**Background**

A consumer pool brand sells through garden and pool shops and has its products made under contract. It wants a corded robotic cleaner for private pools. Owners now vacuum by hand each week. They want to drop a machine in, leave it alone, then lift it out and rinse it. The brand expects to sell 30,000 a year.

**Goals**

- Clean the floor, walls and waterline unattended, in pools up to 3 m deep.
- Sink by itself and land wheels down.
- Travel at 10 m/min or more.
- Pump at least 10 m³/h through clean filters, against 0.03 bar.
- Hold 1 kg of wet debris. The owner empties it and rinses the filters from above, without tools.
- Drain by itself when lifted out.

**Constraints**

- Size: at most 500 mm wide, 430 mm long and 300 mm high, for the carton and the shop shelf.
- Mass: at most 12 kg dry, without the cable.
- Lifting: the handle and all that it hangs from must carry 160 N, the cleaner with water still in it.
- Supply: the brand's existing poolside unit gives 24 V DC at 4 A (96 W) and has the switch and the cycle button. Its two-core floating cable is about 17 m long and 7 mm across where it enters the cleaner.
- Cable entry: must hold a pull of 156 N (UL 635).
- Electrics: sealed to IP68 at 3 m.
- Environment: chlorinated or salted water at 10 to 35 °C, and summers in the sun on the deck.
- Cost: at most €160 from the factory, packed, without supply and cable.

# The design

## What the pool asks of the machine

Three cases size the cleaner.

- **On the wall** it must be nearly weightless and be pressed on by its own pump.
- **At the poolside** it hangs from its handle at 160 N.
- **At 3 m** the water presses on the electrics with 0.03 MPa.

The 4 A supply limits everything that turns.

## Pump in the middle, filters at both ends

The pump stands upright in a sealed unit and throws its water out of the top, so the jet presses the wheels on to floor or wall. Water enters through three slots in the underside, each 12 by 96 mm. Two lie ahead and one behind, staggered so that together they sweep 220 mm.

| Choice | Taken | Alternative | Why it loses |
|---|---|---|---|
| Travel | One gearmotor for both sides | One for each side, which could steer | 2.62 + 2 × 0.63 = 3.88 A leaves 0.12 A of the supply for starts and jams. It adds a motor and a second set of shaft seals to the cost. |
| Filters | A pleated cartridge at each end, 0.089 m² together | One cartridge at one end | At 10 m³/h the water passes the cloth at 62 mm/s instead of 31 |
| Belt path | Two idlers bend the belt round the top pulley | Belt straight from axle to axle over the pulley | Wrap falls from about 150° to 51°. With pockets every 40°, that is one lug in mesh, at times two, instead of three or four. |

Cost decides for the single travel motor. The price is that the cleaner can't steer. It changes course by reversing, and by a float that the owner sets to one of three places, 20° apart. The float's 0.39 l of air lifts 3.8 N. At 20° its centre lies 19 mm to the side, which gives 0.07 N m to turn the machine on a wall.

## Getting torque to four wheels and two rollers

The gearmotor lies across the unit and drives the right-hand top pulley. A lugged belt runs from there to both axles. The roller tubes carry the drive across to the left belt, so no cross shaft is needed.

- **Speed:** 55 rpm × 9/11 pockets = 45 rpm. On 84 mm wheels that is 11.9 m/min.
- **Torque needed:** with 12.7 N on the wheels (2.7 N of weight under water and up to 10 N from the pump) and a friction of 1, 12.7 × 0.042 × 9/11 = 0.44 N m. The belts press each of the four plain idlers on to its post with about 50 N, which at a friction of 0.2 adds 4 × 50 × 0.2 × 0.013 = 0.52 N m. The motor is rated at 1.3 N m, which leaves about 0.3 N m for seals and ball bearings.
- **Jam:** the board limits travel to 2 A, about 4 N m.

A shaft flat bearing straight on the acetal pulley would press at about 30 MPa at 4 N m. A 16 mm square steel coupler spreads that to about 12 MPa. It also floats 0.5 mm each way, so belt pull does not reach the shaft seals.

The belt is moulded 1% short and stretched on, which saves a tensioner. At about 40 N in each run, every axle bearing carries 80 N.

## Pressing on to the wall

The impeller is 66 mm across with a pitch of 40 mm. Without slip it would move 45 rev/s × 0.040 m × 0.00326 m² = 21 m³/h. I expect 13 to 14.5 m³/h after losses and the cable's voltage drop. The pump motor gives 0.15 N m rated and 0.22 N m at the current limit.

Flooded, the cleaner should weigh about 0.27 kg more than the water it displaces. At a friction of 0.5 it then needs 5.4 N against the wall. The jet alone gives about 1000 × 0.0036 m³/s × 1.1 m/s = 4 N, and suction under the pan must supply the rest. So the weight balance governs the material of the roller cores. They are open-cell foam, which soaks. Closed-cell cores would add 0.94 l of lift and the cleaner would float.

## Keeping the electrics dry

Both motors and the board share one housing. One O-ring of 3.5 mm cord lies in a groove 2.7 mm deep, a squeeze of 23%, and outside pressure pushes the joint shut. Each shaft passes three lip seals. At 3 m the long wall sees about 0.5 × 0.03 × 126²/4² = 15 MPa. Glass-filled polypropylene breaks at about 70 MPa in a short test; creep in warm water and weld lines are not yet allowed for and must be.

The pump motor loses 63 − 42 = 21 W. An aluminium plate takes this heat to the rear wall. At an estimated 1.5 K/W the motor runs 31 K above the pool. In a 35 °C pool that is 66 °C, and the gearmotor's 14 − 7.5 = 6.5 W comes on top. The motor's limit must be asked of its maker.

## What each piece is made of

At 30,000 a year moulds pay for nearly every shape, and the shapes follow from that: draft, even walls, mostly of 2.5 to 4 mm, and screw bosses cored from one side. One side-frame moulding serves left and right, and one shell makes both halves of the handle. That saves two moulds.

| Pieces | Material | Process |
|---|---|---|
| Pan, side frames, bucket, doors, cartridge frames, venturi, float box and its top, button guide | ABS | Injection moulding |
| Covers, end panels, lid, handle, float slide (in the sun) | ASA | Injection moulding |
| Window | PC | Injection moulding |
| Motor housing, base, impeller | PP-GF30 | Injection moulding |
| Pulleys, idlers, button | Acetal | Injection moulding |
| Belts | TPU | Injection moulding |
| Wheels | PP hub, TPE tyre | Overmoulding |
| Roller sleeves, flaps | EPDM | Rubber moulding |
| Roller tubes; cores | PVC; open-cell foam | Extruded or foamed stock, sawn |
| Coupler | Stainless steel | Sintering |
| Gearmotor bracket; heat sink | Galvanised steel; aluminium | Stamping |
| Hinge pins | Stainless 316 | Cold heading |
| Handle floats; trim float in the lid | Closed-cell foam | Sawn rod; moulded beads |
| Button spring | Stainless 304 | Coiling |
| Control board | FR4 | Etched, parts placed |

The galvanised bracket stays inside the dry unit.

Bought parts are the motors, seals, O-ring, acetal ball bearings with stainless balls, filter cloth, M12 plug and socket, cable bush, blanking plug, board plugs, leak probe, thermal pad, rubber washers, detent, door pins and screws.

## Cable and leads

The cable enters high on the right through a split bush whose teeth grip the jacket, so its pull stops at the cover. Behind that, a sealed M12 plug clicks into the motor unit. The board has four plugs that can't be interchanged. When both motors together pass 3.85 A, it chops the pump and lets travel go on.

## Building it and opening it again

1. Build the motor unit on its roof, close it on its base and test it for leaks.
2. Join pan, right frame and end panels, then rollers and left frame, with screws from outside.
3. Lower the unit in, slide it 28 mm to the right into its collar and screw it down.
4. Fit coupler, pulleys, belts, idlers, covers and wheels, then plug and bush.
5. Drop in the bucket and pin on the lid and handle.

With the cable unplugged and the unit's four screws out, sliding the unit back draws its shaft out of the frame, so it lifts out whole for service. The owner swings the handle back, presses the button, opens the lid and lifts the bucket out.

## Check against the brief

| Target | Verdict |
|---|---|
| 500 × 430 × 300 mm | Met with the handle up: 440 × 384 × 266 mm. Swung back, the handle adds about 50 mm of length, so the cleaner is packed with it up |
| 12 kg | Met: 10.45 kg |
| 10 m/min | Met: 11.9 m/min at rated torque |
| 10 m³/h at 0.03 bar | To be tested; 13 to 14.5 expected |
| Floor, walls and waterline | To be tested. 5.4 N is needed on the wall and I expect 6 to 10 N, a thin margin. At the waterline each 0.1 l that rises out of the water adds 2 N to the need, so how far it can climb there must be worked out. Coverage without steering is also unproven. |
| Sinks wheels down | To be tested; 0.27 kg is a small difference between large numbers |
| 1 kg of debris, emptied without tools | Emptying without tools: met. The two chambers' 2 l or so hold 1 kg only if it packs to 0.5 kg/l, to be tested with wet leaves |
| Drains when lifted | To be tested; two flaps under the pan fall open |
| 160 N lift | To be tested; the outer hinge knuckles see about 6 MPa, and the corners where the rear panel's deck meets its sides an estimated 23 MPa. ASA yields at about 45 MPa when cool; a hot deck and repeated lifts still have to enter the sum |
| 24 V, 4 A | Met running, at 3.25 A. The limit of 3.85 A leaves 4% for the tolerance of shunts and comparator, which has yet to be added up |
| 156 N cable pull | Bush rated for it; its seat in the cover to be tested |
| IP68 at 3 m | To be tested |
| Pool water and sun | To be tested; ASA for covers, end panels, lid and handle, stainless steel wherever metal is wet. Chlorine attacks acetal, so pulleys, idlers, button and bearings need a grade chosen for it, and salt calls for 316 in the button spring |
| €160 | Not costed; the parts must be priced before moulds are ordered. The single travel motor, the missing tensioner and the shared mouldings serve it. |

Three weak spots stay open:

- The axle bearings carry 80 N from the belts alone and nearly 90 N when the cleaner stands on all four wheels full of water. I estimate their rating at about 90 N, which a landing on one corner would exceed. Before release they need a higher rating; less belt tension alone would not be enough.
- A slack belt can only be replaced. How long it stays taut is to be worked out.
- About 250 mm² of slits round the filter room let some water past the cartridges, against 3,450 mm² of intakes. They need seals if less than 10 m³/h passes the cloth.

design.py (build123d, millimetres) builds the pieces and their assembly, and ends with product, the parts list, where each made piece names the folder of its shop programs. Its other words: bodies: what moves as one, the first standing still; joins: how the copies of a body hold; joints: a tree, each at 0 in the pose drawn; stops: copies that meet at the end of a range; couples: gears, screws, belts and cables; followers: pushed along until they touch; rolls: how it runs on the floor; springs: their two ends; cables: drawn only; order: each copy with the way it comes from, and how far; show: about six seconds of the product at work; along: threaded on before the wire is fixed; limbs: a latch, tab or flap that bends as part of its piece; yearly: how many are made in a year; spec: the ratings, loads, sizes and flows of such a product; drives: what moves each axis; tools: tool points with their payload. Part 1 of 3:

FILE: design.py
import math
from functools import cache

from build123d import *

# The nose points to +x, the cable leaves at -y. Pieces of a side are drawn with y up and z outward from the
# middle plane; the end panels with y up and z outward from the cross plane; all are moulded along their own z.

# Axes
AXLE_X, AXLE_H = 150, 42
DRIVE_H = 121
IDLER_X, IDLER_H = 61, 101
PUMP_X = 15
HINGE_X, HINGE_H = -154, 170
BUTTON_H, BUTTON_TRAVEL = 156, 6
FLOAT_STEP = 20  # between the float's three places
HANDLE_LEAN = 10
CABLE_X, CABLE_H = -28, 153

# Mouldings and their screws
THICK, WALL, THIN, DRAFT = 4, 3, 2.5, 0.6
ROOT_R = 0.8  # at the roots of ribs and bosses; inside corners between walls have half the wall
SHUT_OFF = 3  # degrees of draft where a mould's halves shut on each other
SCREW, PILOT, CLEAR, BOSS = 4.2, 3.3, 4.6, 9  # thread-forming screws of the chassis and the motor unit
SMALL_SCREW, SMALL_PILOT, SMALL_CLEAR, SMALL_BOSS = 2.9, 2.3, 3.3, 7
BEARING_BORE, BEARING_D, BEARING_W, BEARING_LAND = 15, 28, 7, 17.6  # size 6902
DRIVE_BORE, DRIVE_D, DRIVE_W, DRIVE_LAND = 25, 37, 7, 27.6  # size 6805, round the coupler
BEARING_EDGE_R = 0.3  # of both sizes' outer rings, and the most that the corner of their seats may have
SEAT_PLAY, RIB_GRIP, LEAD_IN = 0.2, 0.2, 0.5  # on the diameter: a moulded seat is loose, and its crush ribs are tight
JOURNAL_D, SEAT_D = BEARING_BORE - SEAT_PLAY, BEARING_D + SEAT_PLAY

# Belt drive
BELT_Z, BELT_W, BELT_T, CLEAT_H, LUGS = 170, 24, 3.5, 4, 48
BELT_GRIP = 0.8  # the free belt lies this far inside every pulley and idler: it is 1% short, and is stretched on
LUG_W, LUG_H, LUG_L = 7, 4.8, 10
AXLE_POCKETS, AXLE_R = 11, 31
DRUM_SKIRT_Z = 142  # the axle pulley's ring beside the roller
TOP_POCKETS, TOP_R, FLANGE_R = 9, 25, 29
POCKET_W, POCKET_DEPTH = 10, 5.6
IDLER_R, POST_D, POST_TOP = 22, 26, 188
IDLER_Z0, IDLER_Z1 = 156, 184.5
AXLE_BEARING_Z, INNER_BEARING_Z, OUTER_BEARING_Z = 180.5, 146.5, 181.5
COUPLER_W, COUPLER_L, COUPLER_Z, COUPLER_FLOAT, COUPLER_PLAY = 16, 17, 150, 0.5, 0.1  # it floats one way on the shaft and the other way in the pulley

# Wheels and rollers
WHEEL_R, WHEEL_Z0, WHEEL_Z1, FINS, RIM_R = AXLE_H, 193, 220, 36, 25.5
SPLINE_END, SPLINE_D, SPLINE_ROOT, SPLINE_W = 200, 14, 9.4, 4.6
TUBE_D, TUBE_BORE, TUBE_END, TUBE_PLAY, TUBE_KEY, TUBE_KEY_H = 50, 41, 140, 0.3, 3, 2.2
AXLE_SPIGOT_L = 45
CORE_BORE, CORE_END = TUBE_D - 0.5, 117.5
CORE_D, ROLLER_R, ROLLER_END, ROLLER_RIBS = 71, WHEEL_R, 118, 18

# Side frame and side cover
FRAME_Z = 148
PANEL_Z, SILL_Z, WELL_Z, CREASE_H, SKIRT_H, COVER_DRAFT = 193, 204, 191.5, 137, 21, 3
APRON_H, END_DRAFT, REAR_APRON_H, REAR_DRAFT = 64, 10, 76, 21  # the rear end of a cover is swept further than its front
RIM_H = 151  # flat ends of the covers' top edge, on which the lid shuts
WAVE = [(140, RIM_H, 16), (76, 193, 75), (0, 162, 40)]
COVER_END = [(192, APRON_H - 14, 30), (191, 85, 60), (182, 120, 60), (168, RIM_H, 7)]
FENDER_FOOT = [(170, SKIRT_H, 12), (184, 52, 30), (182.5, 86, 60), (169, 129, 7), (140, 130, 50), (104, 114, 50), (63, 76, 4)]
FENDER_TOP = [(166, SKIRT_H + 1, 12), (178, 52, 30), (177, 86, 60), (169, 114, 7), (143, 114, 40), (113, 102, 50), (82, 56, 4)]
WELL = [(105, 0), (210, 0), (210, 70), (172, 88, 45), (105, 88, 45)]
GILLS = [(92, 97, 123), (84.5, 92, 115), (77, 88, 107)]  # height, from x, to x
LIP_X, LIP_H = 84, 11  # under the sill, beside the belt
DIMPLE_H = 152
DIMPLES = [(-49, 0, 9, 5.5), (0, -3, 8, 3), (45, 0, 9, 5.5)]  # x, rise, half length, half height
CABLE_D, CABLE_HOLE, CABLE_PAD_Z, CABLE_PAD_T = 7, 15, 191.5, 3  # the hole passes an M12 plug
SLEEVE_BARB, SLEEVE_BITE, SLEEVE_TEETH = 0.8, 0.6, (-2, -6)  # the strain relief's catch behind the cover, and its teeth in the cable's jacket
COLLAR_Z, CABLE_COLLAR, LEDGE_Z = 141, 20, 144  # on the frame's inner face
TOWER_X, TOWER_Y, GUSSET_X, BRACKET_BOSS = 53, 22, 108, 34  # the axle brackets, from the axle
BRACKET_SLOT = 1  # each way along the cover, which the top pulley's bearing and the idlers' posts centre
PAN_SCREWS = [(78, 34), (148, 99)]
PANEL_SCREWS = [(163, 116), (150, 135)]
COVER_SCREWS = [(85, 50), (108, 138)]
TOWER_Z, PEG_Z = 172, 161  # where the covers' bosses, and the pegs of pan and panels, meet the frame

# End panels
PANEL_FACE = [(76, 187.5), (85, 187, 20), (120, 178, 60), (160, 162)]  # height, x
PANEL_FOOT, PANEL_BACK, CATCH_H, DECK_H, DECK_X, RETURN = 81, 135, 107, 147.5, 139, 10
PANEL_EDGE = [(160, 147), (130, 154, 50), (92, 138.5, 30), (72, 117, 20), (52, 111, 15), (32, 111, 1), (30, CATCH_H, 1)]
PANEL_HOLLOW = [PANEL_EDGE[0], (130, 154, 53), *PANEL_EDGE[2:-2], (35, 111, 5), (31, CATCH_H, 1)]  # the same edge, with room for the radius behind it
PANEL_RECESS = [(76, 96, 3), (136, 96, 3), (136, 119, 3), (76, 119, 3)]
PIN_D, PIN_END, PIN_L, PIN_HEAD, PIN_HEAD_T, KNUCKLE_R = 6, 139, 73, 9, 2, 7
KNUCKLE_HOLE, KNURL_D, KNURL_L = PIN_D + 0.15, PIN_D + 0.24, 9
KNUCKLES = [(85, 111.8), (129.5, PIN_END)]
KNUCKLE_RIB, KNUCKLE_TOE, KNUCKLE_HEEL = 6, 11, 12.5  # from the hinge's axis: a rib's edge, and its foot ahead and behind on the outer knuckles
REAR_EAR_T, REAR_EAR_R = 3.6, 3
EYE, WASHER_D, WASHER_T, WASHER_LIP = (112, 127.5), 12, 2.5, 1.3

# Lid: a barrel for the wings, a dome round the outlet and a ridge for the nose
BARREL_X, BARREL_H = 10, 56
WING = [(183, 20), (179, 181, 6), (153, 183, 3), (147, 179, 3), (85, 186), (60, 178)]  # y, radius, blend
DISH_H = 240
DOME = [  # bearing from the nose; then radius and height of dish floor, rim, crown, brow, hollow, edge, facet and foot
    (0, 50, 62, 246, 122, 227, 161, 187, 164, 160, 163, 152, 161, 146, 155),
    (12, 50, 62, 246, 118, 228, 154, 192, 160, 168, 160, 158, 159, 148, 154),
    (24, 52, 63, 247, 106, 233, 135, 209, 146, 188, 151, 177, 153, 162, 151),
    (38, 54, 66, 250, 88, 243, 105, 232, 116, 219, 137, 201, 144, 184, 148),
    (52, 56, 69, 254, 78, 251, 87, 246, 98, 238, 125, 224, 140, 203, 147),
    (70, 57, 71, 258, 79, 257, 87, 254, 98, 250, 122, 242, 142, 219, 148),
    (90, 57, 72, 261, 80, 261, 88, 260, 99, 258, 121, 253, 143, 229, 149),
    (110, 57, 73, 263, 81, 264, 89, 263, 100, 261, 123, 256, 139, 238, 145),
    (130, 57, 73, 264, 81, 265, 89, 265, 100, 264, 125, 261, 131, 246, 137),
    (155, 57, 73, 264, 81, 265, 89, 266, 100, 266, 123, 263, 127, 247, 132),
    (180, 57, 73, 264, 81, 265, 89, 266, 100, 266, 121, 263, 125, 247, 130)]
NOSE = [  # angle about the barrel from upright; radius in the middle, half width and radius of the ridge, half width of the foot
    (1, 166, 77, 200, 97), (9, 168, 77, 204, 98), (19, 177, 78, 203, 99), (32, 193, 80, 197, 101),
    (45, 201, 81, 194, 101), (58, 199, 80, 193, 100), (68, 193, 78, 191, 98), (78, 190, 76, 187, 96)]
LID_EDGE = [(168, RIM_H + 0.2, 30), (132, 156.5, 50), (92, 140.5, 30), (74, 136, 15), (50, 123, 15)]
HOOD_W, HOOD_RIB = 84, 70
OUTLET_R, OUTLET_TOP, GRILLE_H, OUTLET_FOOT, OUTLET_ROOT = 38.5, 252, 246, 228, 0.6
WINDOW = [(127, 52, 20), (62, 62, 5), (86, 22, 45)]
WINDOW_TIP, WINDOW_LAP, WINDOW_BORDER, WINDOW_RISE = (145, 0, 95), 4, 5, 1.2
VENTS = [(-98, y) for y in (-38, 38)]  # let the air out of the dome
BUTTON_D, BUTTON_X, GUIDE_X, GUIDE_H = 22, 164, 146, 170
GUIDE_SCREWS = [(151, y) for y in (-21, 21)]
SLIDE_R, SLIDE_POSTS, SLIDE_ARC, THUMB_ARC, THUMB_R, THUMB_H, FLOAT_ARC = 47.5, 65, 115, 30, 63, 21, 90
FLOAT_R0, FLOAT_R1, FLOAT_FOOT, FLOAT_TOP = 58, 112, 200, DISH_H - WALL - 0.3
TRIM = [(66, -42), (66, -149), (-14, -149), (-14, -175), (108, -175), (108, -138), (134, -138), (134, -42)]  # over the heavy corner, and back along the wing
TRIM_FOOT, TRIM_R, TRIM_STEP_Y, TRIM_STEP_H = 165, 173, -140, 186  # its foot steps up over the right cover
TRIM_POSTS, TRIM_POST_D, TRIM_POST_END = [(85, y) for y in (-120, -82)], 12, 188
DETENT_D, DETENT_L, DETENT_BALL, DETENT_STROKE = 6, 7, 4, 1.2

# Handle, drawn with x across, y from its pivot and z out of its seam
HORN = [(112.5, -3, 6), (126.8, -3, 6), (129.5, 45, 80), (127, 89, 14), (66, 89, 14), (47, 77, 8), (46, 49, 6.5), (111, 51, 30)]
HORN_FACE = [(-10, 8), (15, 10, 60), (58, 22.5, 50), (100, 21)]  # y, z
GRIP_Y0, GRIP_Y1, GRIP_Z, EYE_R = 46, 73, 14, 10.5
FOAM_X, FOAM_Y, FOAM_D, FOAM_L = 94, 70, 28, 46

# Pan
FLOOR_H = 18
PAN = [(100, FLOOR_H, 1.8), (100.5, 63, 40), (129.5, 92, 40), (174.5, 92)]  # 3.5 clear of the rollers' ribs
INTAKE_X, INTAKE_W, INTAKE_L = 90.5, 12, 96
INTAKES = [(1, -62), (1, 62), (-1, 0)]  # end, y
DRAINS, DRAIN_W, DRAIN_L = (-70, 70), 30, 50
INTAKE_FLAP_T, DRAIN_FLAP_T, STUD_D = 1, 1.5, 4
BULKHEAD_X, WEEPS = 67.3, (-96, -32, 32, 96)

# Motor unit
UNIT_X, UNIT_Y, UNIT_FAR, UNIT_R, UNIT_TOP, UNIT_FOOT, UNIT_WALL, UNIT_FLANGE = 50, 120, 90, 12, 170, 36, THICK, THICK
UNIT_SLIDE = 28  # to the left, which draws the shaft out of its coupler; then the unit lifts out
GASKET_OUT, CORD, GROOVE_DEPTH, GROOVE_W, FLANGE_OUT = 2.3, 3.5, 2.7, 4.7, 15
FLANGE_SCREW_OUT, END_SCREW_X = 10, 24  # the screws stand nearly evenly round the O-ring; the end ones leave a driver's way beside the seal boss
UNIT_SCREWS = [(side * x, y) for side in (-1, 1) for x, y in (
    (END_SCREW_X, -UNIT_Y - FLANGE_SCREW_OUT), *[(UNIT_X + FLANGE_SCREW_OUT, y) for y in range(-99, 70, 56)], (END_SCREW_X, UNIT_FAR + FLANGE_SCREW_OUT))]
UNIT_FEET = [(side * 60, y) for side in (-1, 1) for y in (-59, 53)]
SEAL_D, SEAL_W, SEALS, PUMP_SEAL_H, DRIVE_SEAL_Z = 22, 7, 3, 161, 121  # DIN 3760
SEAL_DEPTH, SEAL_BOSS, RAMP = SEALS * SEAL_W + 3, SEAL_D + 7.6, 18  # RAMP: degrees of every lead that a seal slides over
PUMP_D, PUMP_L, PUMP_FACE, PUMP_EAR_T, PUMP_SHAFT, PUMP_SHAFT_END, SPIGOT = 58, 98, 154, 5, 8, 205, 16
PUMP_EARS = [(36 * math.cos(math.radians(a)), 36 * math.sin(math.radians(a))) for a in (50, 130, 230, 310)]
SINK_T, SINK_BEND, SINK_W, SINK_LEG, SINK_LEAN, SINK_WEDGES = 2, 3, 148, 108, 1, (-24, 22, 68)
PAD_T, PAD_GAP, PAD_W, PAD_L = 1, 0.8, 144, 100  # the thermal pad, free and squeezed
GEAR_D, GEAR_L, GEAR_FACE, GEAR_SHAFT, GEAR_FLATS, GEAR_PCD = 52, 76, 110, 10, 7, 36
BRACKET_T, BRACKET_BEND, BRACKET_H, BRACKET_NECK, BRACKET_EAR, BRACKET_L = 3, 3, 32.5, 13, (33, 26), 34
BOARD_W, BOARD_L, BOARD_T, BOARD_Y, BOARD_H = 84, 76, 1.6, -73, 46
BOARD_HOLES = [(x, y) for x in (-36, 36) for y in (-32, 32)]
HEADERS = {"J1": (-22, -29), "J2": (20, -29), "J3": (-1, -29), "J4": (-22, 30)}  # supply, pump, travel, leak probe
PLUGS = {  # pitch, hole and mated height; no plug fits another's header
    "J1": (3.96, 1.7, 16.5),  # JST VH
    "J2": (7.92, 1.7, 16.5),  # JST VH, three ways wide with the middle one empty
    "J3": (2.5, 1, 9.8),  # JST XH
    "J4": (2, 0.75, 8)}  # JST PH
PROBE = (-28, 45)
SOCKET_Z, SOCKET_HOLE, NUT_AF, NUT_T, PLUG_D, PLUG_L = 121, 12.4, 15, 3, 14, 44
IMPELLER_R, IMPELLER_H, BLADES, BLADE_PITCH, BLADE_ARC, HUB_D, HUB_FOOT = 33, 199, 3, 40, 96, 14.5, 187
BLADE_T, BLADE_EDGE_T = 2.4, 1  # in a blade's middle, and at its leading and trailing edge
DUCT_R, DUCT_FOOT, GUARD_H = 34.1, 186, 221
VENTURI_SCREWS = [(x, y) for x in (-19, 19) for y in (-53, 53)]

# Filter bucket
BUCKET_X0, BUCKET_X1, BUCKET_Y, BUCKET_FOOT, BUCKET_TOP = 60, 130, 132, 60, 156
COWL_X, COWL_Y, COWL_H, COWL_HOLE, GRIP_FIN_Y = BUCKET_X0 - 0.2, FRAME_Z - 1, 197, 76.2, 120
BAFFLE_Z, BAR_H, SHUT = 126, 146, 0.2  # SHUT: the play of faces that lie on each other round the suction room
CARTRIDGE_X, CARTRIDGE_W, CARTRIDGE_H, CARTRIDGE_T, CARTRIDGE_LIP, PLEATS = 63.5, 212, 93.5, 13, 2.6, 26
DOOR_X, DOOR_Y, DOOR_H, DOOR_PIN, DOOR_PIN_L, DOOR_OPEN, LATCH_H = 95, 138, 155.5, 3, 40, 270, 128
DOOR_PIN_HOLE = DOOR_PIN - 0.08  # a press fit for a solid ISO 2338 pin


def tan(degrees):
    return math.tan(math.radians(degrees))


def polar(radius, degrees):
    return radius * math.cos(math.radians(degrees)), radius * math.sin(math.radians(degrees))


def mirrored(points):
    """The points on the other side of x = 0, in the order that continues an outline."""
    return [(-p[0], *p[1:]) for p in reversed(points) if p[0]]


def both_sides(points):
    return [*points, *mirrored(points)]


def box(x0, x1, y0, y1, radius=0):
    return [(x0, y0, radius), (x1, y0, radius), (x1, y1, radius), (x0, y1, radius)]


def moved_in(points, inset, closed=True):
    """Corners moved to the left of their way, which is inward on an anticlockwise outline."""
    spots, out = [Vector(p[0], p[1]) for p in points], []
    for k, spot in enumerate(spots):
        ways = [(b - a).normalized() for a, b, real in ((spots[k - 1], spot, k > 0), (spot, spots[(k + 1) % len(spots)], k < len(spots) - 1)) if closed or real]
        left = [Vector(-way.Y, way.X) for way in ways]
        out.append(spot + (left[0] + left[-1]) * (inset / (1 + left[0].dot(left[-1]))))
    return out


def outline(points, plane=Plane.XY, inset=0):
    """A sketch through corners (x, y, corner radius), drawn in by inset."""
    if sum(a[0] * b[1] - b[0] * a[1] for a, b in zip(points, points[1:] + points[:1])) < 0:
        points = points[::-1]
    spots, corners = moved_in(points, inset), []
    for k, spot in enumerate(spots):
        come, go = (spot - spots[k - 1]).normalized(), (spots[(k + 1) % len(spots)] - spot).normalized()
        turn = math.atan2(come.cross(go).Z, come.dot(go))
        radius = max(points[k][2] - inset * math.copysign(1, turn), 0.3) if points[k][2:] and points[k][2] else 0
        back = radius * math.tan(abs(turn) / 2)
        corners.append((spot - come * back, come, spot + go * back))
    edges = []
    for (start, come, end), following in zip(corners, corners[1:] + corners[:1]):
        if start != end:
            edges.append(Edge.make_tangent_arc(start, come, end))
        edges.append(Edge.make_line(end, following[0]))
    return plane * Face(Wire(edges))


def drafted(sketch, z0, z1, draft=DRAFT, inset=0, plane=Plane.XY):
    """An extrusion from z0 that narrows toward z1; sketch is a list of corners, or gives a face for an inset."""
    face = sketch if callable(sketch) else lambda by: outline(sketch, inset=by)
    return Solid.make_loft([plane.offset(z) * face(inset + abs(z - z0) * tan(draft)).outer_wire() for z in (z0, z1)], ruled=True)


def waisted(points, half):
    """An extrusion to both sides of a parting on z = 0, with draft each way."""
    return Solid.make_loft([outline(points, Plane.XY.offset(z), abs(z) * tan(DRAFT)).outer_wire() for z in (-half, 0, half)], ruled=True)


def turned(points):
    return Solid.revolve(outline(points, Plane.XZ), 360, Axis.Z)


def post(diameter, z0, z1, draft=DRAFT):
    """A boss or core pin that has its diameter at z0 and narrows toward z1."""
    return turned([(0, z0), (diameter / 2, z0), (diameter / 2 - abs(z1 - z0) * tan(draft), z1), (0, z1)])


def pilot(diameter, mouth, end):
    """A cored hole for a thread-forming screw, with its lead-in."""
    lead = math.copysign(LEAD_IN, end - mouth)
    return turned([(0, mouth), (diameter / 2 + LEAD_IN, mouth), (diameter / 2, mouth + lead), (diameter / 2 - abs(end - mouth) * tan(0.55), end), (0, end)])


def peg():
    """Stands out from the pan or a panel, finds its socket in the side frame, and takes a screw from outside."""
    r = BOSS / 2
    return turned([(0, FRAME_Z - 1), (r, FRAME_Z - 1), (r - 0.15, PEG_Z - LEAD_IN), (r - 0.15 - LEAD_IN, PEG_Z), (0, PEG_Z)])


def peg_pilot():
    return pilot(PILOT + 0.1, PEG_Z, FRAME_Z - 1)


def rib(a, b, z0, z1, thickness=2):
    way = Vector(*b) - Vector(*a)
    return drafted(box(0, way.length, -thickness / 2, thickness / 2), z0, z1, plane=Plane(origin=(*a, 0), x_dir=way, z_dir=(0, 0, 1)))


def crush_ribs(diameter, way, z0, z1, count=8, width=1):
    """Ribs on a journal (way 1) or in a seat (-1) for a part of this diameter, which comes on over z1."""
    tip, root = (diameter + way * RIB_GRIP) / 2, diameter / 2 - way * LEAD_IN
    one = across([(root, z0), (tip, z0), (tip, z1 - math.copysign(1, z1 - z0)), (root, z1)], Plane.XZ, width / 2)
    return [Rot(0, 0, (k + 0.5) * 360 / count) * one for k in range(count)]


def sector(r0, r1, half):
    """Part of a ring, half degrees to each side of +x, as a sketch for drafted."""
    def face(inset):
        ends = [[Vector(*polar(r, side * (half - math.degrees(math.asin(inset / r))))) for side in (-1, 0, 1)] for r in (r1 - inset, r0 + inset)]
        return Face(Wire([Edge.make_three_point_arc(*ends[0]), Edge.make_line(ends[0][2], ends[1][2]), Edge.make_three_point_arc(*ends[1][::-1]), Edge.make_line(ends[1][0], ends[0][0])]))
    return face


def across(points, plane, half, inset=0):
    """A profile on the plane, extruded to both sides of it."""
    return Solid.extrude(outline(points, plane.offset(-half), inset), plane.z_dir * 2 * half)


def gusset(points, y, root, tip, thickness):
    """A web with a profile in x and z, which stands at y and thins from the height of its root to that of its tip."""
    thick, thin = thickness / 2, thickness / 2 - abs(tip - root) * tan(DRAFT)
    return across(points, Plane.XZ, 200) & across([(y - thick, root), (y + thick, root), (y + thin, tip), (y - thin, tip)], Plane.YZ, 200)


def flowing(points, plane, inset, base):
    """A section that flows along points (u, v, blend at a crease) and is closed by straight lines through the base."""
    spots = moved_in(points, inset, closed=False)
    poles = spots[:1]
    for point, before, spot, after in zip(points[1:], spots, spots[1:], spots[2:]):
        near = [spot + (other - spot) * min(point[2] / (other - spot).length, 0.33) for other in (before, after)] if point[2:] else []
        poles += [*near[:1], spot, *near[1:]]
    poles.append(spots[-1])
    spans = len(poles) - 3
    corners = [poles[-1], *(Vector(*p) for p in base), poles[0]]
    return plane * Wire([Edge.make_bspline(poles, [0, 0, 0, *range(spans + 1), spans, spans, spans], 3), *(Edge.make_line(a, b) for a, b in zip(corners, corners[1:]))])


def stations(rows, count, level_ends=False):
    """Evenly spaced rows on smooth curves through the given ones."""
    near = [(rows[max(k - 1, 0)], rows[min(k + 1, len(rows) - 1)]) for k in range(len(rows))]
    slopes = [[(v - u) / (b[0] - a[0]) for u, v in zip(a, b)] for a, b in near]
    if level_ends:
        slopes[0] = slopes[-1] = [1] + [0] * (len(rows[0]) - 1)
    for n in range(count):
        at = rows[0][0] + (rows[-1][0] - rows[0][0]) * n / (count - 1)
        k = max(k for k in range(len(rows) - 1) if rows[k][0] <= at)
        step = rows[k + 1][0] - rows[k][0]
        t = (at - rows[k][0]) / step
        yield [(1 + 2 * t) * (1 - t) ** 2 * a + t * t * (3 - 2 * t) * b + step * t * (1 - t) * ((1 - t) * p - t * q) for a, b, p, q in zip(rows[k], rows[k + 1], slopes[k], slopes[k + 1])]


def cut(shape):
    add(shape, mode=Mode.SUBTRACT)


def corners(shape, way):
    """The sharp outside (way 1) or inside (-1) edges of a shape."""
    sides = {}
    for face in shape.faces():
        for edge in face.edges():
            sides.setdefault(edge, []).append((face.normal_at(edge @ 0.5), edge % 0.5))
    return ShapeList(edge for edge, two in sides.items() if len(two) == 2 and way * two[0][0].cross(two[1][0]).dot(two[0][1]) > 0.5)


def rounded(form, radius, mouth):
    """A wall's outside or its hollow, with every edge rounded but those of its open end at z = mouth."""
    return form.fillet(radius, [edge for edge in corners(form, 1) if abs(edge.center().Z - mouth) > 0.1])


# ---- Lid, window, latch and float

@cache
def dome_form(inset):
    sections = []
    for bearing, floor, *v, foot in stations(DOME, 31, level_ends=True):
        rim, crown, brow, hollow, edge, facet = zip(v[::2], v[1::2])
        profile = [(foot, 135), (*facet, 2.5), (*edge, 3), hollow, (*brow, 5), crown, (*rim, 5), (floor, DISH_H), (floor - 7, DISH_H - 8)]
        way = Vector(*polar(1, bearing))
        sections.append(flowing(profile, Plane(origin=(PUMP_X, 0, 0), x_dir=way, z_dir=way.cross(Vector(0, 0, 1))), inset, [(40 - inset, 120 - inset), (120, 120 - inset)]))
    half = Solid.make_loft(sections)
    return half.fuse(half.mirror(Plane.XZ), glue=True)


def barrel_plane(angle):
    """Through the barrel's axis: x across the robot, y outward at an angle from upright."""
    return Plane(origin=(BARREL_X, 0, BARREL_H), x_dir=(0, 1, 0), z_dir=(math.cos(math.radians(angle)), 0, -math.sin(math.radians(angle))))


@cache
def nose_form(inset):
    sections = []
    for angle, middle, ridge, radius, foot in stations(NOSE, 16):
        profile = both_sides([(foot, 168), (ridge, radius, 3), (ridge - 32, middle)])
        sections.append(flowing(profile, barrel_plane(angle), inset, [(-foot, 150 - inset), (foot, 150 - inset)]))
    return Solid.make_loft(sections)


@cache
def wing_form(inset):
    section = Face(flowing(both_sides(WING), barrel_plane(-85), inset, []))
    return Solid.revolve(section, 170, Axis((BARREL_X, 0, BARREL_H), (0, 1, 0)))


def hood_form(inset):
    """Covers the hinge."""
    profile = [(HINGE_X - 10.5, 140), (HINGE_X - 9.5, HINGE_H + 8, 9), (-95, 198), (-95, 140)]
    return across(profile, Plane.XZ, 100, inset) & drafted(box(-200, 0, -HOOD_W - 0.3, HOOD_W + 0.3), 130, 210, inset=inset)


@cache
def lid_form(inset):
    return wing_form(inset).fuse(nose_form(inset)).fuse(dome_form(inset)).fuse(hood_form(inset), post(128, 130, DISH_H - inset, 0).moved(Pos(PUMP_X, 0)))


def under_lid(rise=0):
    """All below the lid's rim, which follows the side covers and the front panel."""
    sides = [(x, h + 0.2, *r) for x, h, *r in [(146, RIM_H), *both_sides(WAVE), (-300, RIM_H)]] + [(-300, 0), (146, 0)]
    front = both_sides([(300, 0), (300, RIM_H + 0.2), *LID_EDGE])
    return across(sides, Plane.XZ, 300).fuse(across(front, Plane.YZ.offset(223), 77)).moved(Pos(0, 0, rise))


def window_prism(inset, z0=180, z1=262):
    points = [WINDOW_TIP, *WINDOW, *[(x, -y, r) for x, y, r in WINDOW[::-1]]]
    return drafted(points, z0, z1, inset=inset - (230 - z0) * tan(DRAFT))


def slide_slots():
    reach = FLOAT_STEP + math.degrees(math.asin((SMALL_BOSS / 2 + 0.05) / SLIDE_R))
    slot = drafted(sector(SLIDE_R - 4, SLIDE_R + 4, reach), DISH_H - WALL - 1, DISH_H + 1, 0)
    return [Pos(PUMP_X, 0) * Rot(0, 0, 180 + side * SLIDE_POSTS) * slot for side in (-1, 1)]


def make_lid():
    inner_h = DISH_H - WALL
    with BuildPart() as fittings:
        with Locations(*GUIDE_SCREWS):
            add(post(SMALL_BOSS, 210, GUIDE_H))
        add(rib((BUTTON_X + 2.7, 0), (185, 0), 200, GUIDE_H - 1.5))  # stops the button
        for y in (-HOOD_RIB, HOOD_RIB):
            add(rib((-170, y), (-135, y), 195, HINGE_H - 9, WALL))
        with Locations(*TRIM_POSTS):
            add(post(TRIM_POST_D + 1, 235, TRIM_POST_END))
            cut(post(TRIM_POST_D - 2.6, TRIM_POST_END, 235))
        add(lid_form(WALL / 2), mode=Mode.INTERSECT)
        with Locations(*GUIDE_SCREWS):
            cut(pilot(SMALL_PILOT, GUIDE_H, GUIDE_H + 22))
    with BuildPart() as outlet:
        revolve(outline([(OUTLET_R - 0.3, OUTLET_FOOT), (OUTLET_R, inner_h + 1.5), (OUTLET_R - 0.3, OUTLET_TOP, 1.2), (OUTLET_R - 3.3, OUTLET_TOP, 1.2), (OUTLET_R - 3.4, GRILLE_H), (OUTLET_R - 3.1, OUTLET_FOOT)], Plane.XZ), Axis.Z)
        revolve(outline([(26.5, GRILLE_H), (29, GRILLE_H), (28.8, OUTLET_TOP - 0.5), (26.7, OUTLET_TOP - 0.5)], Plane.XZ), Axis.Z)
        with PolarLocations(0, 2, angular_range=180):
            add([rib((-36.5, y), (36.5, y), GRILLE_H, OUTLET_TOP - 1) for y in (-2.6, 2.6)])
    with BuildPart() as lid:
        add(lid_form(0))
        fillet([e for e in corners(lid.part, -1) if RIM_H < e.center().Z and e.bounding_box().max.Z < DISH_H - 1], WALL / 2)  # where dome, nose and hood stand on the wings
        fillet([e for e in corners(lid.part, -1) if abs(e.center().Z - DISH_H) < 0.1 and e.bounding_box().size.Z < 0.1], WALL / 2)  # round the dish's floor
        hollow = lid_form(WALL)
        cut(hollow.fillet(WALL / 2, [e for e in corners(hollow, 1) if e.center().Z > RIM_H]))
        cut(under_lid())
        cut(window_prism(0))
        cut(slide_slots())
        cut([Pos(x, y) * post(3, DISH_H, 275, 0) for x, y in VENTS])
        with Locations((PUMP_X, 0)):
            cut(post(2 * OUTLET_R - 3, 200, 270, 0))
            add(outlet)
            fillet([e for e in corners(lid.part, -1) if e.is_closed], OUTLET_ROOT)
            add(drafted(sector(OUTLET_R - 2.5, SLIDE_R + 1.5, 180 - SLIDE_ARC - FLOAT_STEP - 1), DISH_H - 1, DISH_H + 1.4, 5))  # land between the slide's ends
            with PolarLocations(SLIDE_R, 3, 180 - FLOAT_STEP, 2 * FLOAT_STEP, endpoint=True):
                cut(turned([(0, inner_h - 0.3), (2.3, inner_h - 0.3), (0.5, inner_h + 1.2), (0, inner_h + 1.2)]))  # the float's detents
        add(fittings)
        cut(Plane.YZ * Pos(0, BUTTON_H) * post(BUTTON_D + 1, 195, BUTTON_X + 3.1))
        cut(Plane.XZ * Pos(HINGE_X, HINGE_H) * post(PIN_D + 0.3, -HOOD_W - 1, HOOD_W + 1, 0))
    return lid.part


def make_window():
    with BuildPart() as window:
        add(dome_form(-0.4) & window_prism(0.2))
        add(dome_form(-0.4 - WINDOW_RISE) & window_prism(WINDOW_BORDER, 185))  # the pane stands out of its border
        add(dome_form(WALL + 0.06) & window_prism(-WINDOW_LAP))
        cut(dome_form(WALL + 2))
        cut(dome_form(2) & window_prism(2.6, 170))
        cut(dome_form(2 - WINDOW_RISE) & window_prism(WINDOW_BORDER + 2.4, 175))
    return window.part


def make_button():
    """Drawn like a panel, about its own axis; the hook at its foot catches under the front panel's lip."""
    r, hook = BUTTON_D / 2, CATCH_H - WALL - 0.5 - BUTTON_H
    with BuildPart() as button:
        revolve(outline([(0, BUTTON_X), (r, BUTTON_X), (r - 0.15, BUTTON_X + 12.5, 1.5), (7, BUTTON_X + 12.5, 2), (5, BUTTON_X + 11.8, 8), (0, BUTTON_X + 11.6)], Plane.XZ), Axis.Z)
        add(drafted(box(-8, 8, hook - 10.5, 14.5, 1), BUTTON_X, BUTTON_X + 3))
        ramp = across([(hook - 10.2, BUTTON_X + 2), (hook, BUTTON_X + 2), (hook - 0.1, BUTTON_X + 10.4), (hook - 1.2, BUTTON_X + 10.4)], Plane.YZ, 9)
        add([ramp & rib((x, -99), (x, 0), BUTTON_X, BUTTON_X + 12, 2.8) for x in (-6, 0, 6)])
        cut(post(BUTTON_D - 5, BUTTON_X, BUTTON_X + 9))
        add(post(8, BUTTON_X + 9, GUIDE_X - 4))
        cut(post(4, GUIDE_X - 4, BUTTON_X + 8.5))
    return button.part


GUIDE_FLOOR = BUTTON_H - 17


def guide_form(inset):
    return drafted(box(GUIDE_X - THIN, BUTTON_X + 2 + 2 * inset, -15.5, 15.5), GUIDE_H + inset, GUIDE_FLOOR + inset, inset=inset)


def guide_mouth():
    """The room ahead of the guide's open end, which leans."""
    return across([(BUTTON_X + 2, GUIDE_H), (BUTTON_X + 2 - 35 * tan(SHUT_OFF), GUIDE_H - 35), (180, GUIDE_H - 35), (180, GUIDE_H)], Plane.XZ, 20)


def make_button_guide():
    with BuildPart() as guide:
        add(guide_form(0))
        add(drafted(box(GUIDE_X - THIN - 0.5, 158, -27, 27, 2), GUIDE_H, GUIDE_H - THIN))
        fillet([e for e in corners(guide.part, -1) if e.bounding_box().size.X > 5], THIN / 2)
        cut(rounded(guide_form(THIN), THIN / 2, GUIDE_H + THIN))
        add([rib((GUIDE_X + 6, y), (BUTTON_X + 1, y), GUIDE_FLOOR + 1, BUTTON_H - 6.7) for y in (-10, 10)])  # rails for the head
        extrude(outline(box(BUTTON_X - BUTTON_TRAVEL, 180, -8.25, 8.25), Plane.XY.offset(GUIDE_FLOOR - 1)), 5, mode=Mode.SUBTRACT)
        cut(guide_mouth())
        cut(Plane.YZ * Pos(0, BUTTON_H) * post(8, GUIDE_X - 5, GUIDE_X + 2, 0))
        with Locations(*[(x, y, GUIDE_H) for x, y in GUIDE_SCREWS]):
            Hole(SMALL_CLEAR / 2, 4)
    return guide.part


SPRING_D, SPRING_WIRE, SPRING_FREE, SPRING_L = 11, 0.8, 35, BUTTON_X + 9 - GUIDE_X - 0.4


def make_button_spring():
    with BuildPart() as spring:
        revolve(outline(box(SPRING_D / 2 - SPRING_WIRE, SPRING_D / 2, 0, SPRING_L), Plane.XZ), Axis.Z)
    return spring.part


SLIDE_SCREWS = [polar(SLIDE_R, side * SLIDE_POSTS) for side in (-1, 1)]


SLIDE_RING = [(OUTLET_R + 0.4, -5), (54.5, -5), (53.5, 8.5, 2.6), (OUTLET_R + 1.4, 8.5, 2.6)]  # radius, height over the dish
THUMB = [(41, -5), (54.5, -5), (55, THUMB_H - 4.2, 1), (THUMB_R, THUMB_H - 3.6), (THUMB_R - 0.2, THUMB_H, 1.2), (49, THUMB_H, 4), (41.3, 9, 4)]
THUMB_HOLLOW = [(41, -5), (54.9, -5), (54.6, THUMB_H, 2.5), (49, THUMB_H, 4), (41.3, 9, 4)]


def slide_form(section, half, inset=0):
    ring = Rot(0, 0, -170) * Solid.revolve(outline(section, Plane.XZ, inset), 340, Axis.Z)
    return Pos(0, 0, DISH_H) * (ring & drafted(sector(20, 70, half), 0.1 - inset, 30, 4, inset))


def thumb_saddle(inset=0):
    """Leaves a horn at each end of the thumb tab."""
    return Plane.YZ * Pos(0, DISH_H + THUMB_H + 58.2) * post(2 * (60 + inset), 30, 70, 0)


def make_float_slide():
    """Drawn about the outlet's axis with its thumb tab toward +x."""
    with BuildPart() as slide:
        add([slide_form(SLIDE_RING, SLIDE_ARC), slide_form(THUMB, THUMB_ARC)])
        cut([slide_form(SLIDE_RING, SLIDE_ARC, 2), slide_form(THUMB_HOLLOW, THUMB_ARC, 2) - thumb_saddle(2)])
        cut(thumb_saddle())
        with Locations(*SLIDE_SCREWS):
            add(post(SMALL_BOSS + 0.1, DISH_H + 7, FLOAT_TOP))
            cut(pilot(SMALL_PILOT, FLOAT_TOP, DISH_H + 6.3))
    return slide.part


FLOAT, FLOAT_CORNER = sector(FLOAT_R0, FLOAT_R1, FLOAT_ARC), 1.5 * THIN


def make_float_top():
    under = FLOAT_TOP - THIN
    with BuildPart() as top:
        for form, radius in ((drafted(FLOAT, FLOAT_TOP, under, 0), FLOAT_CORNER), (drafted(FLOAT, under, under - 3, inset=THIN + 0.15), THIN / 2)):  # plate and lip
            add(form.fillet(radius, form.edges().group_by(Axis.Z)[1]))
        add(drafted(sector(OUTLET_R + 0.4, FLOAT_R0 + 3, SLIDE_POSTS + 9), FLOAT_TOP, under, 0))
        cut(drafted(FLOAT, under - 3, under, inset=THIN + 2))
        with Locations((SLIDE_R, 0)):
            seat = (DETENT_D + SEAT_PLAY) / 2
            add(post(DETENT_D + 5, under, FLOAT_TOP - DETENT_L - 2))
            cut(turned([(0, FLOAT_TOP), (seat + 0.4, FLOAT_TOP), (seat, FLOAT_TOP - 0.4), (seat, FLOAT_TOP - DETENT_L), (0, FLOAT_TOP - DETENT_L)]))
            add(crush_ribs(DETENT_D, -1, FLOAT_TOP - DETENT_L, FLOAT_TOP - 0.3, 6, 0.4))
        with Locations(*[(x, y, FLOAT_TOP) for x, y in SLIDE_SCREWS]):
            Hole(SMALL_CLEAR / 2, 4)
    return top.part


def make_float_box():
    rim = FLOAT_TOP - THIN
    with BuildPart() as float_box:
        add(rounded(drafted(FLOAT, rim, FLOAT_FOOT, 1.5), FLOAT_CORNER, rim))
        cut(rounded(drafted(FLOAT, rim, FLOAT_FOOT + THIN, 1.5, THIN), THIN / 2, rim))
    return float_box.part


def under_trim_step():
    """The room that the trim float leaves to the right cover."""
    return across([(TRIM_STEP_Y, TRIM_FOOT - 1), (TRIM_STEP_Y - 3, TRIM_STEP_H, 3), (-190, TRIM_STEP_H), (-190, TRIM_FOOT - 1)], Plane.YZ, 150)


def make_trim_float():  # closed-cell foam
    """Fills a corner of the lid's right wing, and lifts the side that carries the gearmotor."""
    with BuildPart() as trim:
        add(drafted([(x, y, 5) for x, y in TRIM], TRIM_FOOT, 230, 2))
        add(Plane.XZ * Pos(BARREL_X, BARREL_H) * post(2 * TRIM_R, 0, 180, 0), mode=Mode.INTERSECT)
        cut(under_trim_step())
        with Locations(*TRIM_POSTS):
            cut(post(TRIM_POST_D, 235, TRIM_POST_END))
    return trim.part


def make_detent_body():
    with BuildPart() as body:
        revolve(outline([(0, -DETENT_L), (DETENT_D / 2, -DETENT_L, 0.4), (DETENT_D / 2, 0), (1.95, 0), (1.95, -0.15), (2.05, -0.3), (2.05, -6), (0, -6)], Plane.XZ), Axis.Z)
    return body.part


def make_detent_ball():
    with BuildPart() as ball:
        with Locations((0, 0, DETENT_STROKE - DETENT_BALL / 2)):
            Sphere(DETENT_BALL / 2)
    return ball.part


# ---- Handle

@cache
def handle_form(inset):
    horn = drafted(HORN, -inset, 30, 2, inset) & across([(-10, -20), *HORN_FACE, (100, -20)], Plane.YZ, 150, inset)
    grip = drafted(box(-64 + inset / 2, 64 - inset / 2, GRIP_Y0, GRIP_Y1, 7), -inset, GRIP_Z - inset, 3, inset)
    horn, grip = (s.fillet(5.5 - inset, [e for e in s.edges() if e.bounding_box().min.Z > 2]) for s in (horn, grip))
    eye = (Plane.YZ * post(2 * (EYE_R - inset), 100, 140, 0)) & drafted(box(*EYE, -20, 20), -inset, 20, inset=inset)
    return grip.fuse(horn, horn.mirror(Plane.YZ)).fuse(eye, eye.mirror(Plane.YZ))


def handle_notches():
    """Half the bore of each eye and of the recess for its washer, and slots that let the water out."""
    slots = [drafted(box(side * 129 - 8, side * 129 + 8, y - 2.2, y + 2.2), -1, 8, SHUT_OFF) for side in (-1, 1) for y in (67, 76)]
    recesses = [Plane.YZ * post(WASHER_D - 0.1, side * EYE[1], side * (EYE[1] + WASHER_LIP + 1), 0) for side in (-1, 1)]
    reach = EYE[1] + WASHER_LIP + 0.6
    return [bore & drafted(box(-reach, reach, -10, 10), -1, 8, SHUT_OFF) for bore in (Plane.YZ * post(PIN_D + 0.25, -140, 140, 0), *recesses)] + slots


def make_handle_shell():
    """Front and back of the handle are the same moulding: each one's peg enters the other's socket."""
    middle = (GRIP_Y0 + GRIP_Y1) / 2
    with BuildPart() as ribs:  # a cradle for each float and a stop at its ends
        add([rib((side * (FOAM_X + x), 30), (side * (FOAM_X + x), 95), 26, 0.5) for side in (-1, 1) for x in (-FOAM_L / 2 - 0.7, -9, 9, FOAM_L / 2 + 0.7)])
        add(handle_form(THIN / 2), mode=Mode.INTERSECT)
        cut([Plane.YZ * Pos(FOAM_Y, 0) * post(FOAM_D - 1, side * (FOAM_X - 15), side * (FOAM_X + 15), 0) for side in (-1, 1)])
    with BuildPart() as shell:
        add(handle_form(0))
        cut(handle_form(THIN))
        add(ribs)
        for side in (-1, 1):  # lips that hold the washers
            add((Plane.YZ * post(WASHER_D + 4.5, 0, side * 140, 0)) & drafted(box(*sorted((side * (EYE[1] - 1.5), side * (EYE[1] + WASHER_LIP))), -20, 20), 0, 20))
        with Locations((-22, middle)):
            add(post(8, GRIP_Z - 1, 0))
            cut(post(4.1, 0, GRIP_Z - THIN))
        with Locations((22, middle)):
            add(post(4.2, GRIP_Z - 1, -4))
        cut(handle_notches())
    return shell.part


def make_handle_float():  # closed-cell foam
    with BuildPart() as foam:
        Cylinder(FOAM_D / 2, FOAM_L)
    return foam.part


PIN = [(0, -PIN_L), (PIN_D / 2 - 1, -PIN_L), (PIN_D / 2, 2.5 - PIN_L), (PIN_D / 2, -KNURL_L - LEAD_IN), (KNURL_D / 2, -KNURL_L), (KNURL_D / 2, 0),
       (PIN_HEAD / 2, 0), (PIN_HEAD / 2, PIN_HEAD_T - LEAD_IN), (PIN_HEAD / 2 - LEAD_IN, PIN_HEAD_T), (0, PIN_HEAD_T)]


def make_hinge_pin():
    """Its nose finds the bores, in which it slides; only the knurl under its head is tight, so a drift from inside the tub frees it."""
    with BuildPart() as pin:
        revolve(outline(PIN, Plane.XZ), Axis.Z)
    return pin.part


# ---- Side covers, side frames, end panels and pan

def cover_end(draft, inset):
    end = outline([(-20, 0), (176, 0), *COVER_END[:-1], COVER_END[-1][:2], (146, 200), (-20, 200)], Plane.XY.offset(FRAME_Z - 5), inset - 5 * tan(draft))
    return Solid.extrude(end, Vector(-tan(draft), 0, 1) * 70)


def fender(edge, z):
    """The fenders' outline at z; the rear one gives way with the cover's end."""
    short = (z - FRAME_Z) * (tan(REAR_DRAFT) - tan(END_DRAFT))
    return [*edge, *mirrored([(x - short * max(x - 100, 0) / 70, h, r) for x, h, r in edge])]


@cache
def cover_form(inset):
    edge_r, fender_r = {0: (2.5, 4), WALL: (WALL / 2, WALL / 2)}.get(inset, (0, 0))
    wells = [rounded(drafted(well, WELL_Z - inset, 210, -6, -inset), WALL / 2 + inset, 210) for well in (WELL, mirrored(WELL))]
    with BuildPart() as walls:
        add(drafted(both_sides([(230, SKIRT_H - 1), (230, RIM_H), *WAVE]), FRAME_Z - inset, 210, COVER_DRAFT, inset - inset * tan(COVER_DRAFT)))
        add(cover_end(END_DRAFT, inset).fuse(cover_end(REAR_DRAFT, inset).mirror(Plane.YZ)).clean(), mode=Mode.INTERSECT)
        fillet([e for e in walls.edges() if abs(e.center().X) > AXLE_X - 2 and e.center().Y > CREASE_H + 5 and e.length > 50], COVER_END[-1][2] - inset)
    with BuildPart() as fenders:  # with the sill between them
        loft([outline(fender(edge, z), Plane.XY.offset(z - inset), inset * 0.75) for edge, z in ((FENDER_FOOT, SILL_Z - 18), (FENDER_TOP, SILL_Z))], ruled=True)
        if inset:
            cut(wells)
        if fender_r:
            fillet(fenders.faces().sort_by(Axis.Z)[-1].edges(), fender_r)
    with BuildPart() as form:
        add(walls.part & across([(0, 140), (210, 140), (210, PANEL_Z - 16), (CREASE_H, PANEL_Z), (0, PANEL_Z)], Plane.YZ, 220, inset))
        if edge_r:
            fillet([e for e in corners(form.part, 1) if e.bounding_box().min.Z > 170], edge_r)
        add(fenders)
        cut(wells)
        if not inset:
            fillet([e for e in corners(form.part, -1) if e.center().Z > PANEL_Z - 1], WALL / 2)
    return form.part


def under_cover():
    """The cover's walls end above the belt, which shows under them."""
    return drafted([(-230, -30), (230, -30), (230, APRON_H), (-AXLE_X, APRON_H), (-AXLE_X, REAR_APRON_H), (-230, REAR_APRON_H)], FRAME_Z - 9, WELL_Z - WALL + 0.1, SHUT_OFF + 0.2, -1.2)


def gills():
    return [drafted(box(*sorted((side * a, side * b)), h - 2.2, h + 2.2, 1.8), 208, 187, SHUT_OFF, -0.4) for h, a, b in GILLS for side in (-1, 1)]


@cache
def cover_shell():
    inner, ring = PANEL_Z - WALL, BEARING_D / 2 + 2.7
    with BuildPart() as fittings:
        with Locations(*both_sides(COVER_SCREWS)):
            add(post(BOSS + 0.4, SILL_Z, TOWER_Z))
        with Locations((IDLER_X, IDLER_H), (-IDLER_X, IDLER_H)):  # rings that steady the posts and keep the idlers on
            add(post(POST_D + 5, PANEL_Z, IDLER_Z1 + 0.5))
            cut(post(POST_D + 0.4, IDLER_Z1 + 0.5, PANEL_Z + 1))
        with Locations((0, DRIVE_H)):  # the top bearing's ring, with the radius in its root
            add(turned([(0, OUTER_BEARING_Z), (ring - 0.1, OUTER_BEARING_Z), (ring, inner + 0.05, ROOT_R), (ring + 1, inner + 0.05), (ring + 1, PANEL_Z), (0, PANEL_Z)]))
            cut(bearing_seat(OUTER_BEARING_Z, 1, PANEL_Z + 1))
        for x in (-62, 0, 62):
            add(rib((x, SKIRT_H - 4), (x, 72), SILL_Z, inner + 1))
        add(cover_form(WALL / 2), mode=Mode.INTERSECT)
    with BuildPart() as cover:
        add(cover_form(0))
        cut(cover_form(WALL))
        cut(under_cover())
        add(drafted(box(-LIP_X, LIP_X, LIP_H, SKIRT_H + 1.5, 2), WELL_Z - WALL + 0.1, WELL_Z, COVER_DRAFT))
        root = [(SKIRT_H - 2, WELL_Z - 1), (SKIRT_H + 1.5, WELL_Z - 1), (SKIRT_H + 1.5, WELL_Z + 2), (SKIRT_H + 0.5, WELL_Z + 2), (SKIRT_H + 0.4, WELL_Z - 0.05, WALL / 2), (SKIRT_H - 2, WELL_Z - 0.05)]
        add(across(root, Plane.YZ, LIP_X - 2))  # the radius in the lip's root
        add(fittings)
        fillet([e for e in cover.edges(Select.NEW) if abs(e.center().X) < LIP_X + BOSS and not ring - 0.1 < e.distance_to((0, DRIVE_H, inner)) < ring + 1], ROOT_R)
        cut([Pos(x, h) * pilot(PILOT + 0.1, TOWER_Z, (SILL_Z if h < APRON_H else PANEL_Z) - WALL) for x, h in both_sides(COVER_SCREWS)])
        cut(gills())
        with BuildSketch(Plane.XY.offset(WELL_Z)):  # these slots steady the frame's axle brackets upright, and let the two mouldings differ in length
            with Locations((AXLE_X, AXLE_H), (-AXLE_X, AXLE_H)):
                SlotCenterToCenter(2 * BRACKET_SLOT, BRACKET_BOSS + SEAT_PLAY)
        extrude(amount=WALL + 1, both=True, mode=Mode.SUBTRACT)
        slope = Plane(origin=(0, DIMPLE_H, PANEL_Z - 16 * (DIMPLE_H - CREASE_H) / (210 - CREASE_H)), x_dir=(1, 0, 0), z_dir=(0, 16, 210 - CREASE_H))
        with BuildSketch(slope.offset(-1.2)):
            for x, rise, *halves in DIMPLES:
                with Locations((x, rise)):
                    Ellipse(*halves)
        extrude(amount=3, taper=-40, mode=Mode.SUBTRACT)
    return cover.part

def make_right_cover():
    with BuildPart() as cover:
        add(cover_shell())
        with Locations((CABLE_X, CABLE_H)):
            add([post(CABLE_HOLE + 6.5, CABLE_PAD_Z - 4, z, 3) for z in (CABLE_PAD_Z, CABLE_PAD_Z - 7)])
            cut(post(CABLE_HOLE + 2.6, CABLE_PAD_Z - 9, CABLE_PAD_Z - CABLE_PAD_T, 3))  # room for the sleeve's barbs
            cut(post(CABLE_HOLE + 0.1, CABLE_PAD_Z - CABLE_PAD_T, CABLE_PAD_Z + 4, 0))
    return cover.part


def make_left_cover():
    with BuildPart() as cover:
        add(cover_shell())
        mirror(about=Plane.YZ, mode=Mode.REPLACE)
    return cover.part


def bearing_seat(mouth, way, end, diameter=BEARING_D, width=BEARING_W):
    """A bearing's drafted seat with its lead-in, ribs and shoulder, and the hole behind it."""
    r, floor = (diameter + SEAT_PLAY) / 2, mouth + way * width
    return turned([(0, mouth), (r + LEAD_IN, mouth), (r + width * tan(DRAFT), mouth + way * LEAD_IN), (r, floor, BEARING_EDGE_R), (r - 1.4, floor), (r - 1.5, end), (0, end)]) - crush_ribs(diameter, -1, floor, mouth + way * 0.3)


BRACKET_Z = AXLE_BEARING_Z + BEARING_W  # outer face of the frame's axle brackets
PULLEY_HOLE = AXLE_R + 2.7  # in the frame's plate; beside the tower it narrows toward the bracket's tab
BRACKETS = (Pos(-AXLE_X, AXLE_H), Pos(AXLE_X, AXLE_H) * Rot(0, 0, 180))
TOWER = box(TOWER_Y, TOWER_X, -TOWER_Y, TOWER_Y, 3)


def pulley_room(more=0):
    """Between the frame's plate and the tab of an axle bracket."""
    return post(2 * (PULLEY_HOLE + more), FRAME_Z + THICK - 1, BRACKET_Z - WALL + more, SHUT_OFF)


def tower_hollow(wall):
    """The inside of an axle bracket's tower, cored from the frame's inner face."""
    top = BRACKET_Z - wall
    return drafted(TOWER, FRAME_Z, top, inset=wall) - post(2 * (PULLEY_HOLE + wall - 0.2), top, FRAME_Z)


def make_side_frame():
    face, top, foot = FRAME_Z + THICK, DOOR_H - SHUT, BUCKET_FOOT - SHUT / 2
    upper, lower = (BUCKET_X0 - 0.05 + (BUCKET_TOP - h) * tan(DRAFT) for h in (top, foot))
    baffle = [(upper - THIN, top), (upper - 0.8, top), (upper + 0.02, top - 2), (lower, foot), (BULKHEAD_X - 1.2, foot), (BULKHEAD_X - 1.2, foot - THIN), (lower - THIN, foot - THIN)]
    boss, boss_end, collar = BRACKET_BOSS / 2, WELL_Z - LEAD_IN, SEAL_BOSS / 2 - 0.15
    slope = [(TOWER_X - 2.5, face), (GUSSET_X, face), (GUSSET_X, IDLER_Z0 - 1), (TOWER_X - 2.5, BRACKET_Z - 4)]
    with BuildPart() as bracket:  # a closed tower beside the pulley, and a tab that reaches over it
        add(drafted(TOWER, face, BRACKET_Z - 0.1))
        add(drafted([(-20, -19, 18), (26, 0.8 - TOWER_Y), (26, TOWER_Y - 0.8), (-20, 19, 18)], BRACKET_Z - WALL, BRACKET_Z - 0.1))
        add([gusset(slope, y, face, BRACKET_Z, WALL) for y in (2.5 - TOWER_Y, TOWER_Y - 2.5)])
        cut(pulley_room())
        add(turned([(0, AXLE_BEARING_Z - 2), (boss, AXLE_BEARING_Z - 2), (boss + 0.05, BRACKET_Z - WALL), (boss, boss_end - LEAD_IN), (boss - LEAD_IN, boss_end), (0, boss_end)]))
        cut([bearing_seat(BRACKET_Z, -1, AXLE_BEARING_Z - 3), post(SEAT_D + 1.5, boss_end, BRACKET_Z)])
    with BuildPart() as frame:
        with BuildSketch(Plane.XY.offset(FRAME_Z)):
            add(outline(both_sides([(150, 9.5), (190, 44), *COVER_END[1:], *WAVE]), inset=WALL + 1.8))
            with Locations((AXLE_X, AXLE_H), (-AXLE_X, AXLE_H)):
                Circle(PULLEY_HOLE + 2.9)
                Circle(PULLEY_HOLE + 0.1, mode=Mode.SUBTRACT)
        extrude(amount=THICK)
        with Locations(*BRACKETS):
            add(bracket)
            cut(tower_hollow(WALL))
        for side in (-1, 1):
            for a, b in (((0, 16), (104, 16)), ((42, 16), (42, 84)), ((0, 84), (50, 84)), ((88, 88), (88, 160)), ((88, 88), (176, 88))):
                add(rib((side * a[0] - side, a[1]), (side * b[0] - side, b[1]), face, IDLER_Z0 - 0.6))
        with Locations((IDLER_X, IDLER_H), (-IDLER_X, IDLER_H)):
            revolve_post = [(POST_D / 2 - 2.6, face), (POST_D / 2 + 2, face), (POST_D / 2 + 1.8, IDLER_Z0 - 0.3), (POST_D / 2 + 0.15, IDLER_Z0 - 0.3), (POST_D / 2 - 0.2, POST_TOP - 3), (POST_D / 2 - 1, POST_TOP), (POST_D / 2 - 2.2, POST_TOP)]
            add(turned(revolve_post))
        for side in (-1, 1):
            sieve = [(2.6, h) for h in (-6.6, -2.2, 2.2, 6.6)] + [(6.4, h) for h in (-4.4, 0, 4.4)]
            cut([Pos(side * (IDLER_X + x), IDLER_H + h) * post(2.2, FRAME_Z, face, 0) for x, h in sieve])  # the posts drain inward, beside the suction room
            add(drafted([(side * x, h) for x, h in baffle], FRAME_Z, BAFFLE_Z))  # closes the suction room at the bucket's ends
        add(drafted(box(1 - upper, upper - 1, top - THIN, top), FRAME_Z, LEDGE_Z))  # and under the ends of its cowl
        with Locations((0, DRIVE_H)):  # a collar centres the motor unit's seal boss on the pulley's bearing
            add(post(DRIVE_D + 6, face, INNER_BEARING_Z + DRIVE_W))
            add(turned([(0, COLLAR_Z), (collar + 2.6, COLLAR_Z), (collar + 2.7, COLLAR_Z + 2), (DRIVE_D / 2 + 2.9, COLLAR_Z + 2), (DRIVE_D / 2 + 3, FRAME_Z), (0, FRAME_Z)]))
            cut(bearing_seat(INNER_BEARING_Z + DRIVE_W, -1, INNER_BEARING_Z - 0.8, DRIVE_D, DRIVE_W))
            cut(turned([(0, COLLAR_Z), (collar + 0.9, COLLAR_Z), (collar + 0.05, COLLAR_Z + 0.9), (collar, INNER_BEARING_Z), (0, INNER_BEARING_Z)]))
        with Locations(*both_sides(PAN_SCREWS + PANEL_SCREWS)):  # sockets for the pegs
            add(post(BOSS + 5.4, face, PEG_Z + WALL))
            cut(pilot(BOSS + 0.3, FRAME_Z, PEG_Z))
            cut(post(CLEAR, PEG_Z, PEG_Z + WALL, 0))
        with Locations(*both_sides(COVER_SCREWS)):  # towers that sink the covers' screws
            add(post(15.5, face, TOWER_Z, 1.5))
            cut(post(10.6, FRAME_Z, TOWER_Z - WALL, 1.5))
            cut(post(CLEAR, FRAME_Z, TOWER_Z, 0))
        with Locations((CABLE_X, CABLE_H)):
            add([post(CABLE_COLLAR, face - 2, z) for z in (face, LEDGE_Z)])
            cut(turned([(0, LEDGE_Z), (CABLE_HOLE / 2, LEDGE_Z), (CABLE_HOLE / 2 + 0.1, face - LEAD_IN), (CABLE_HOLE / 2 + 0.1 + LEAD_IN, face), (0, face)]))
    return frame.part


def behind_panel(depth):
    """All that lies more than depth behind a panel's face."""
    return across([(40, 100), (40, PANEL_FACE[0][1] + 2), *PANEL_FACE, (200, 146), (200, 100)], Plane.YZ, 200, depth)


def panel_form(edge, inset):
    return behind_panel(inset) & drafted(both_sides([(160, PANEL_FOOT - 0.5), *edge]), PANEL_BACK - inset, 195, inset=inset)


def panel_shell(edge, hollow, back):
    with BuildPart() as shell:
        add(panel_form(edge, 0) & across(box(0, 200, 100, 200), Plane.YZ, FRAME_Z))
        cut(rounded(panel_form(hollow, WALL) & drafted(box(WALL - FRAME_Z - 0.4, FRAME_Z - WALL + 0.4, 0, 200), 130, 195), WALL / 2, PANEL_BACK - WALL))
        cut(back)
        for side in (-1, 1):
            ear = across([(108.4, 156, 3), (108, 178), (120, 175.5), (143, 166), (142.6, 143, 4), (128, 143, 4)], Plane.YZ, 200)
            add(ear & drafted(box(*sorted((side * (FRAME_Z - WALL - 0.4), side * 160)), 0, 200), 180, 135) & across(box(0, 200, 100, 200), Plane.YZ, FRAME_Z))
            cut(drafted([(side * x, h, r) for x, h, r in PANEL_RECESS], 188, 173, 6, -1) - behind_panel(1.5))
            with Locations(*[Pos(0, h, x) * Rot(0, side * 90, 0) for x, h in PANEL_SCREWS]):
                add(peg())
                cut(peg_pilot())
    return shell.part


REAR_EDGE = [(160, DECK_H)]


def behind_rear_panel(rise=0):
    return behind_panel(RETURN - rise) - across(box(DECK_H - 5, 210, DECK_X + rise, 200), Plane.YZ, 210)


def make_front_panel():
    with BuildPart() as panel:
        add(panel_shell(PANEL_EDGE, PANEL_HOLLOW, behind_panel(RETURN)))
    return panel.part


def hinge_bore(side):
    """Through the two knuckles of one side, countersunk where the pin comes in."""
    r, start = KNUCKLE_HOLE / 2, KNUCKLES[0][0] - 2
    bore = turned([(0, start), (r, start), (r, PIN_END - LEAD_IN), (r + LEAD_IN, PIN_END), (r + LEAD_IN, FRAME_Z + 1), (0, FRAME_Z + 1)])
    return Pos(0, HINGE_H, -HINGE_X) * Rot(0, side * 90, 0) * bore


def rear_ear(side):
    """Runs out to the deck's edge and into its underside on a radius: the cleaner hangs from this corner when it is carried."""
    inner, under = FRAME_Z - REAR_EAR_T, DECK_H - WALL - 0.3
    section = [(160, 100), (inner, 100), (inner, under, REAR_EAR_R), (inner - REAR_EAR_R - 0.5, under), (inner - REAR_EAR_R - 0.5, DECK_H - 1), (160, DECK_H - 1)]
    plate = across([(108.4, 156, 3), (108, 178), (DECK_H, 178), (DECK_H, DECK_X), (122.5, DECK_X, 4)], Plane.YZ, FRAME_Z)
    return drafted([(side * x, h, *r) for x, h, *r in section], 178, DECK_X) & plate & behind_panel(WALL / 2)
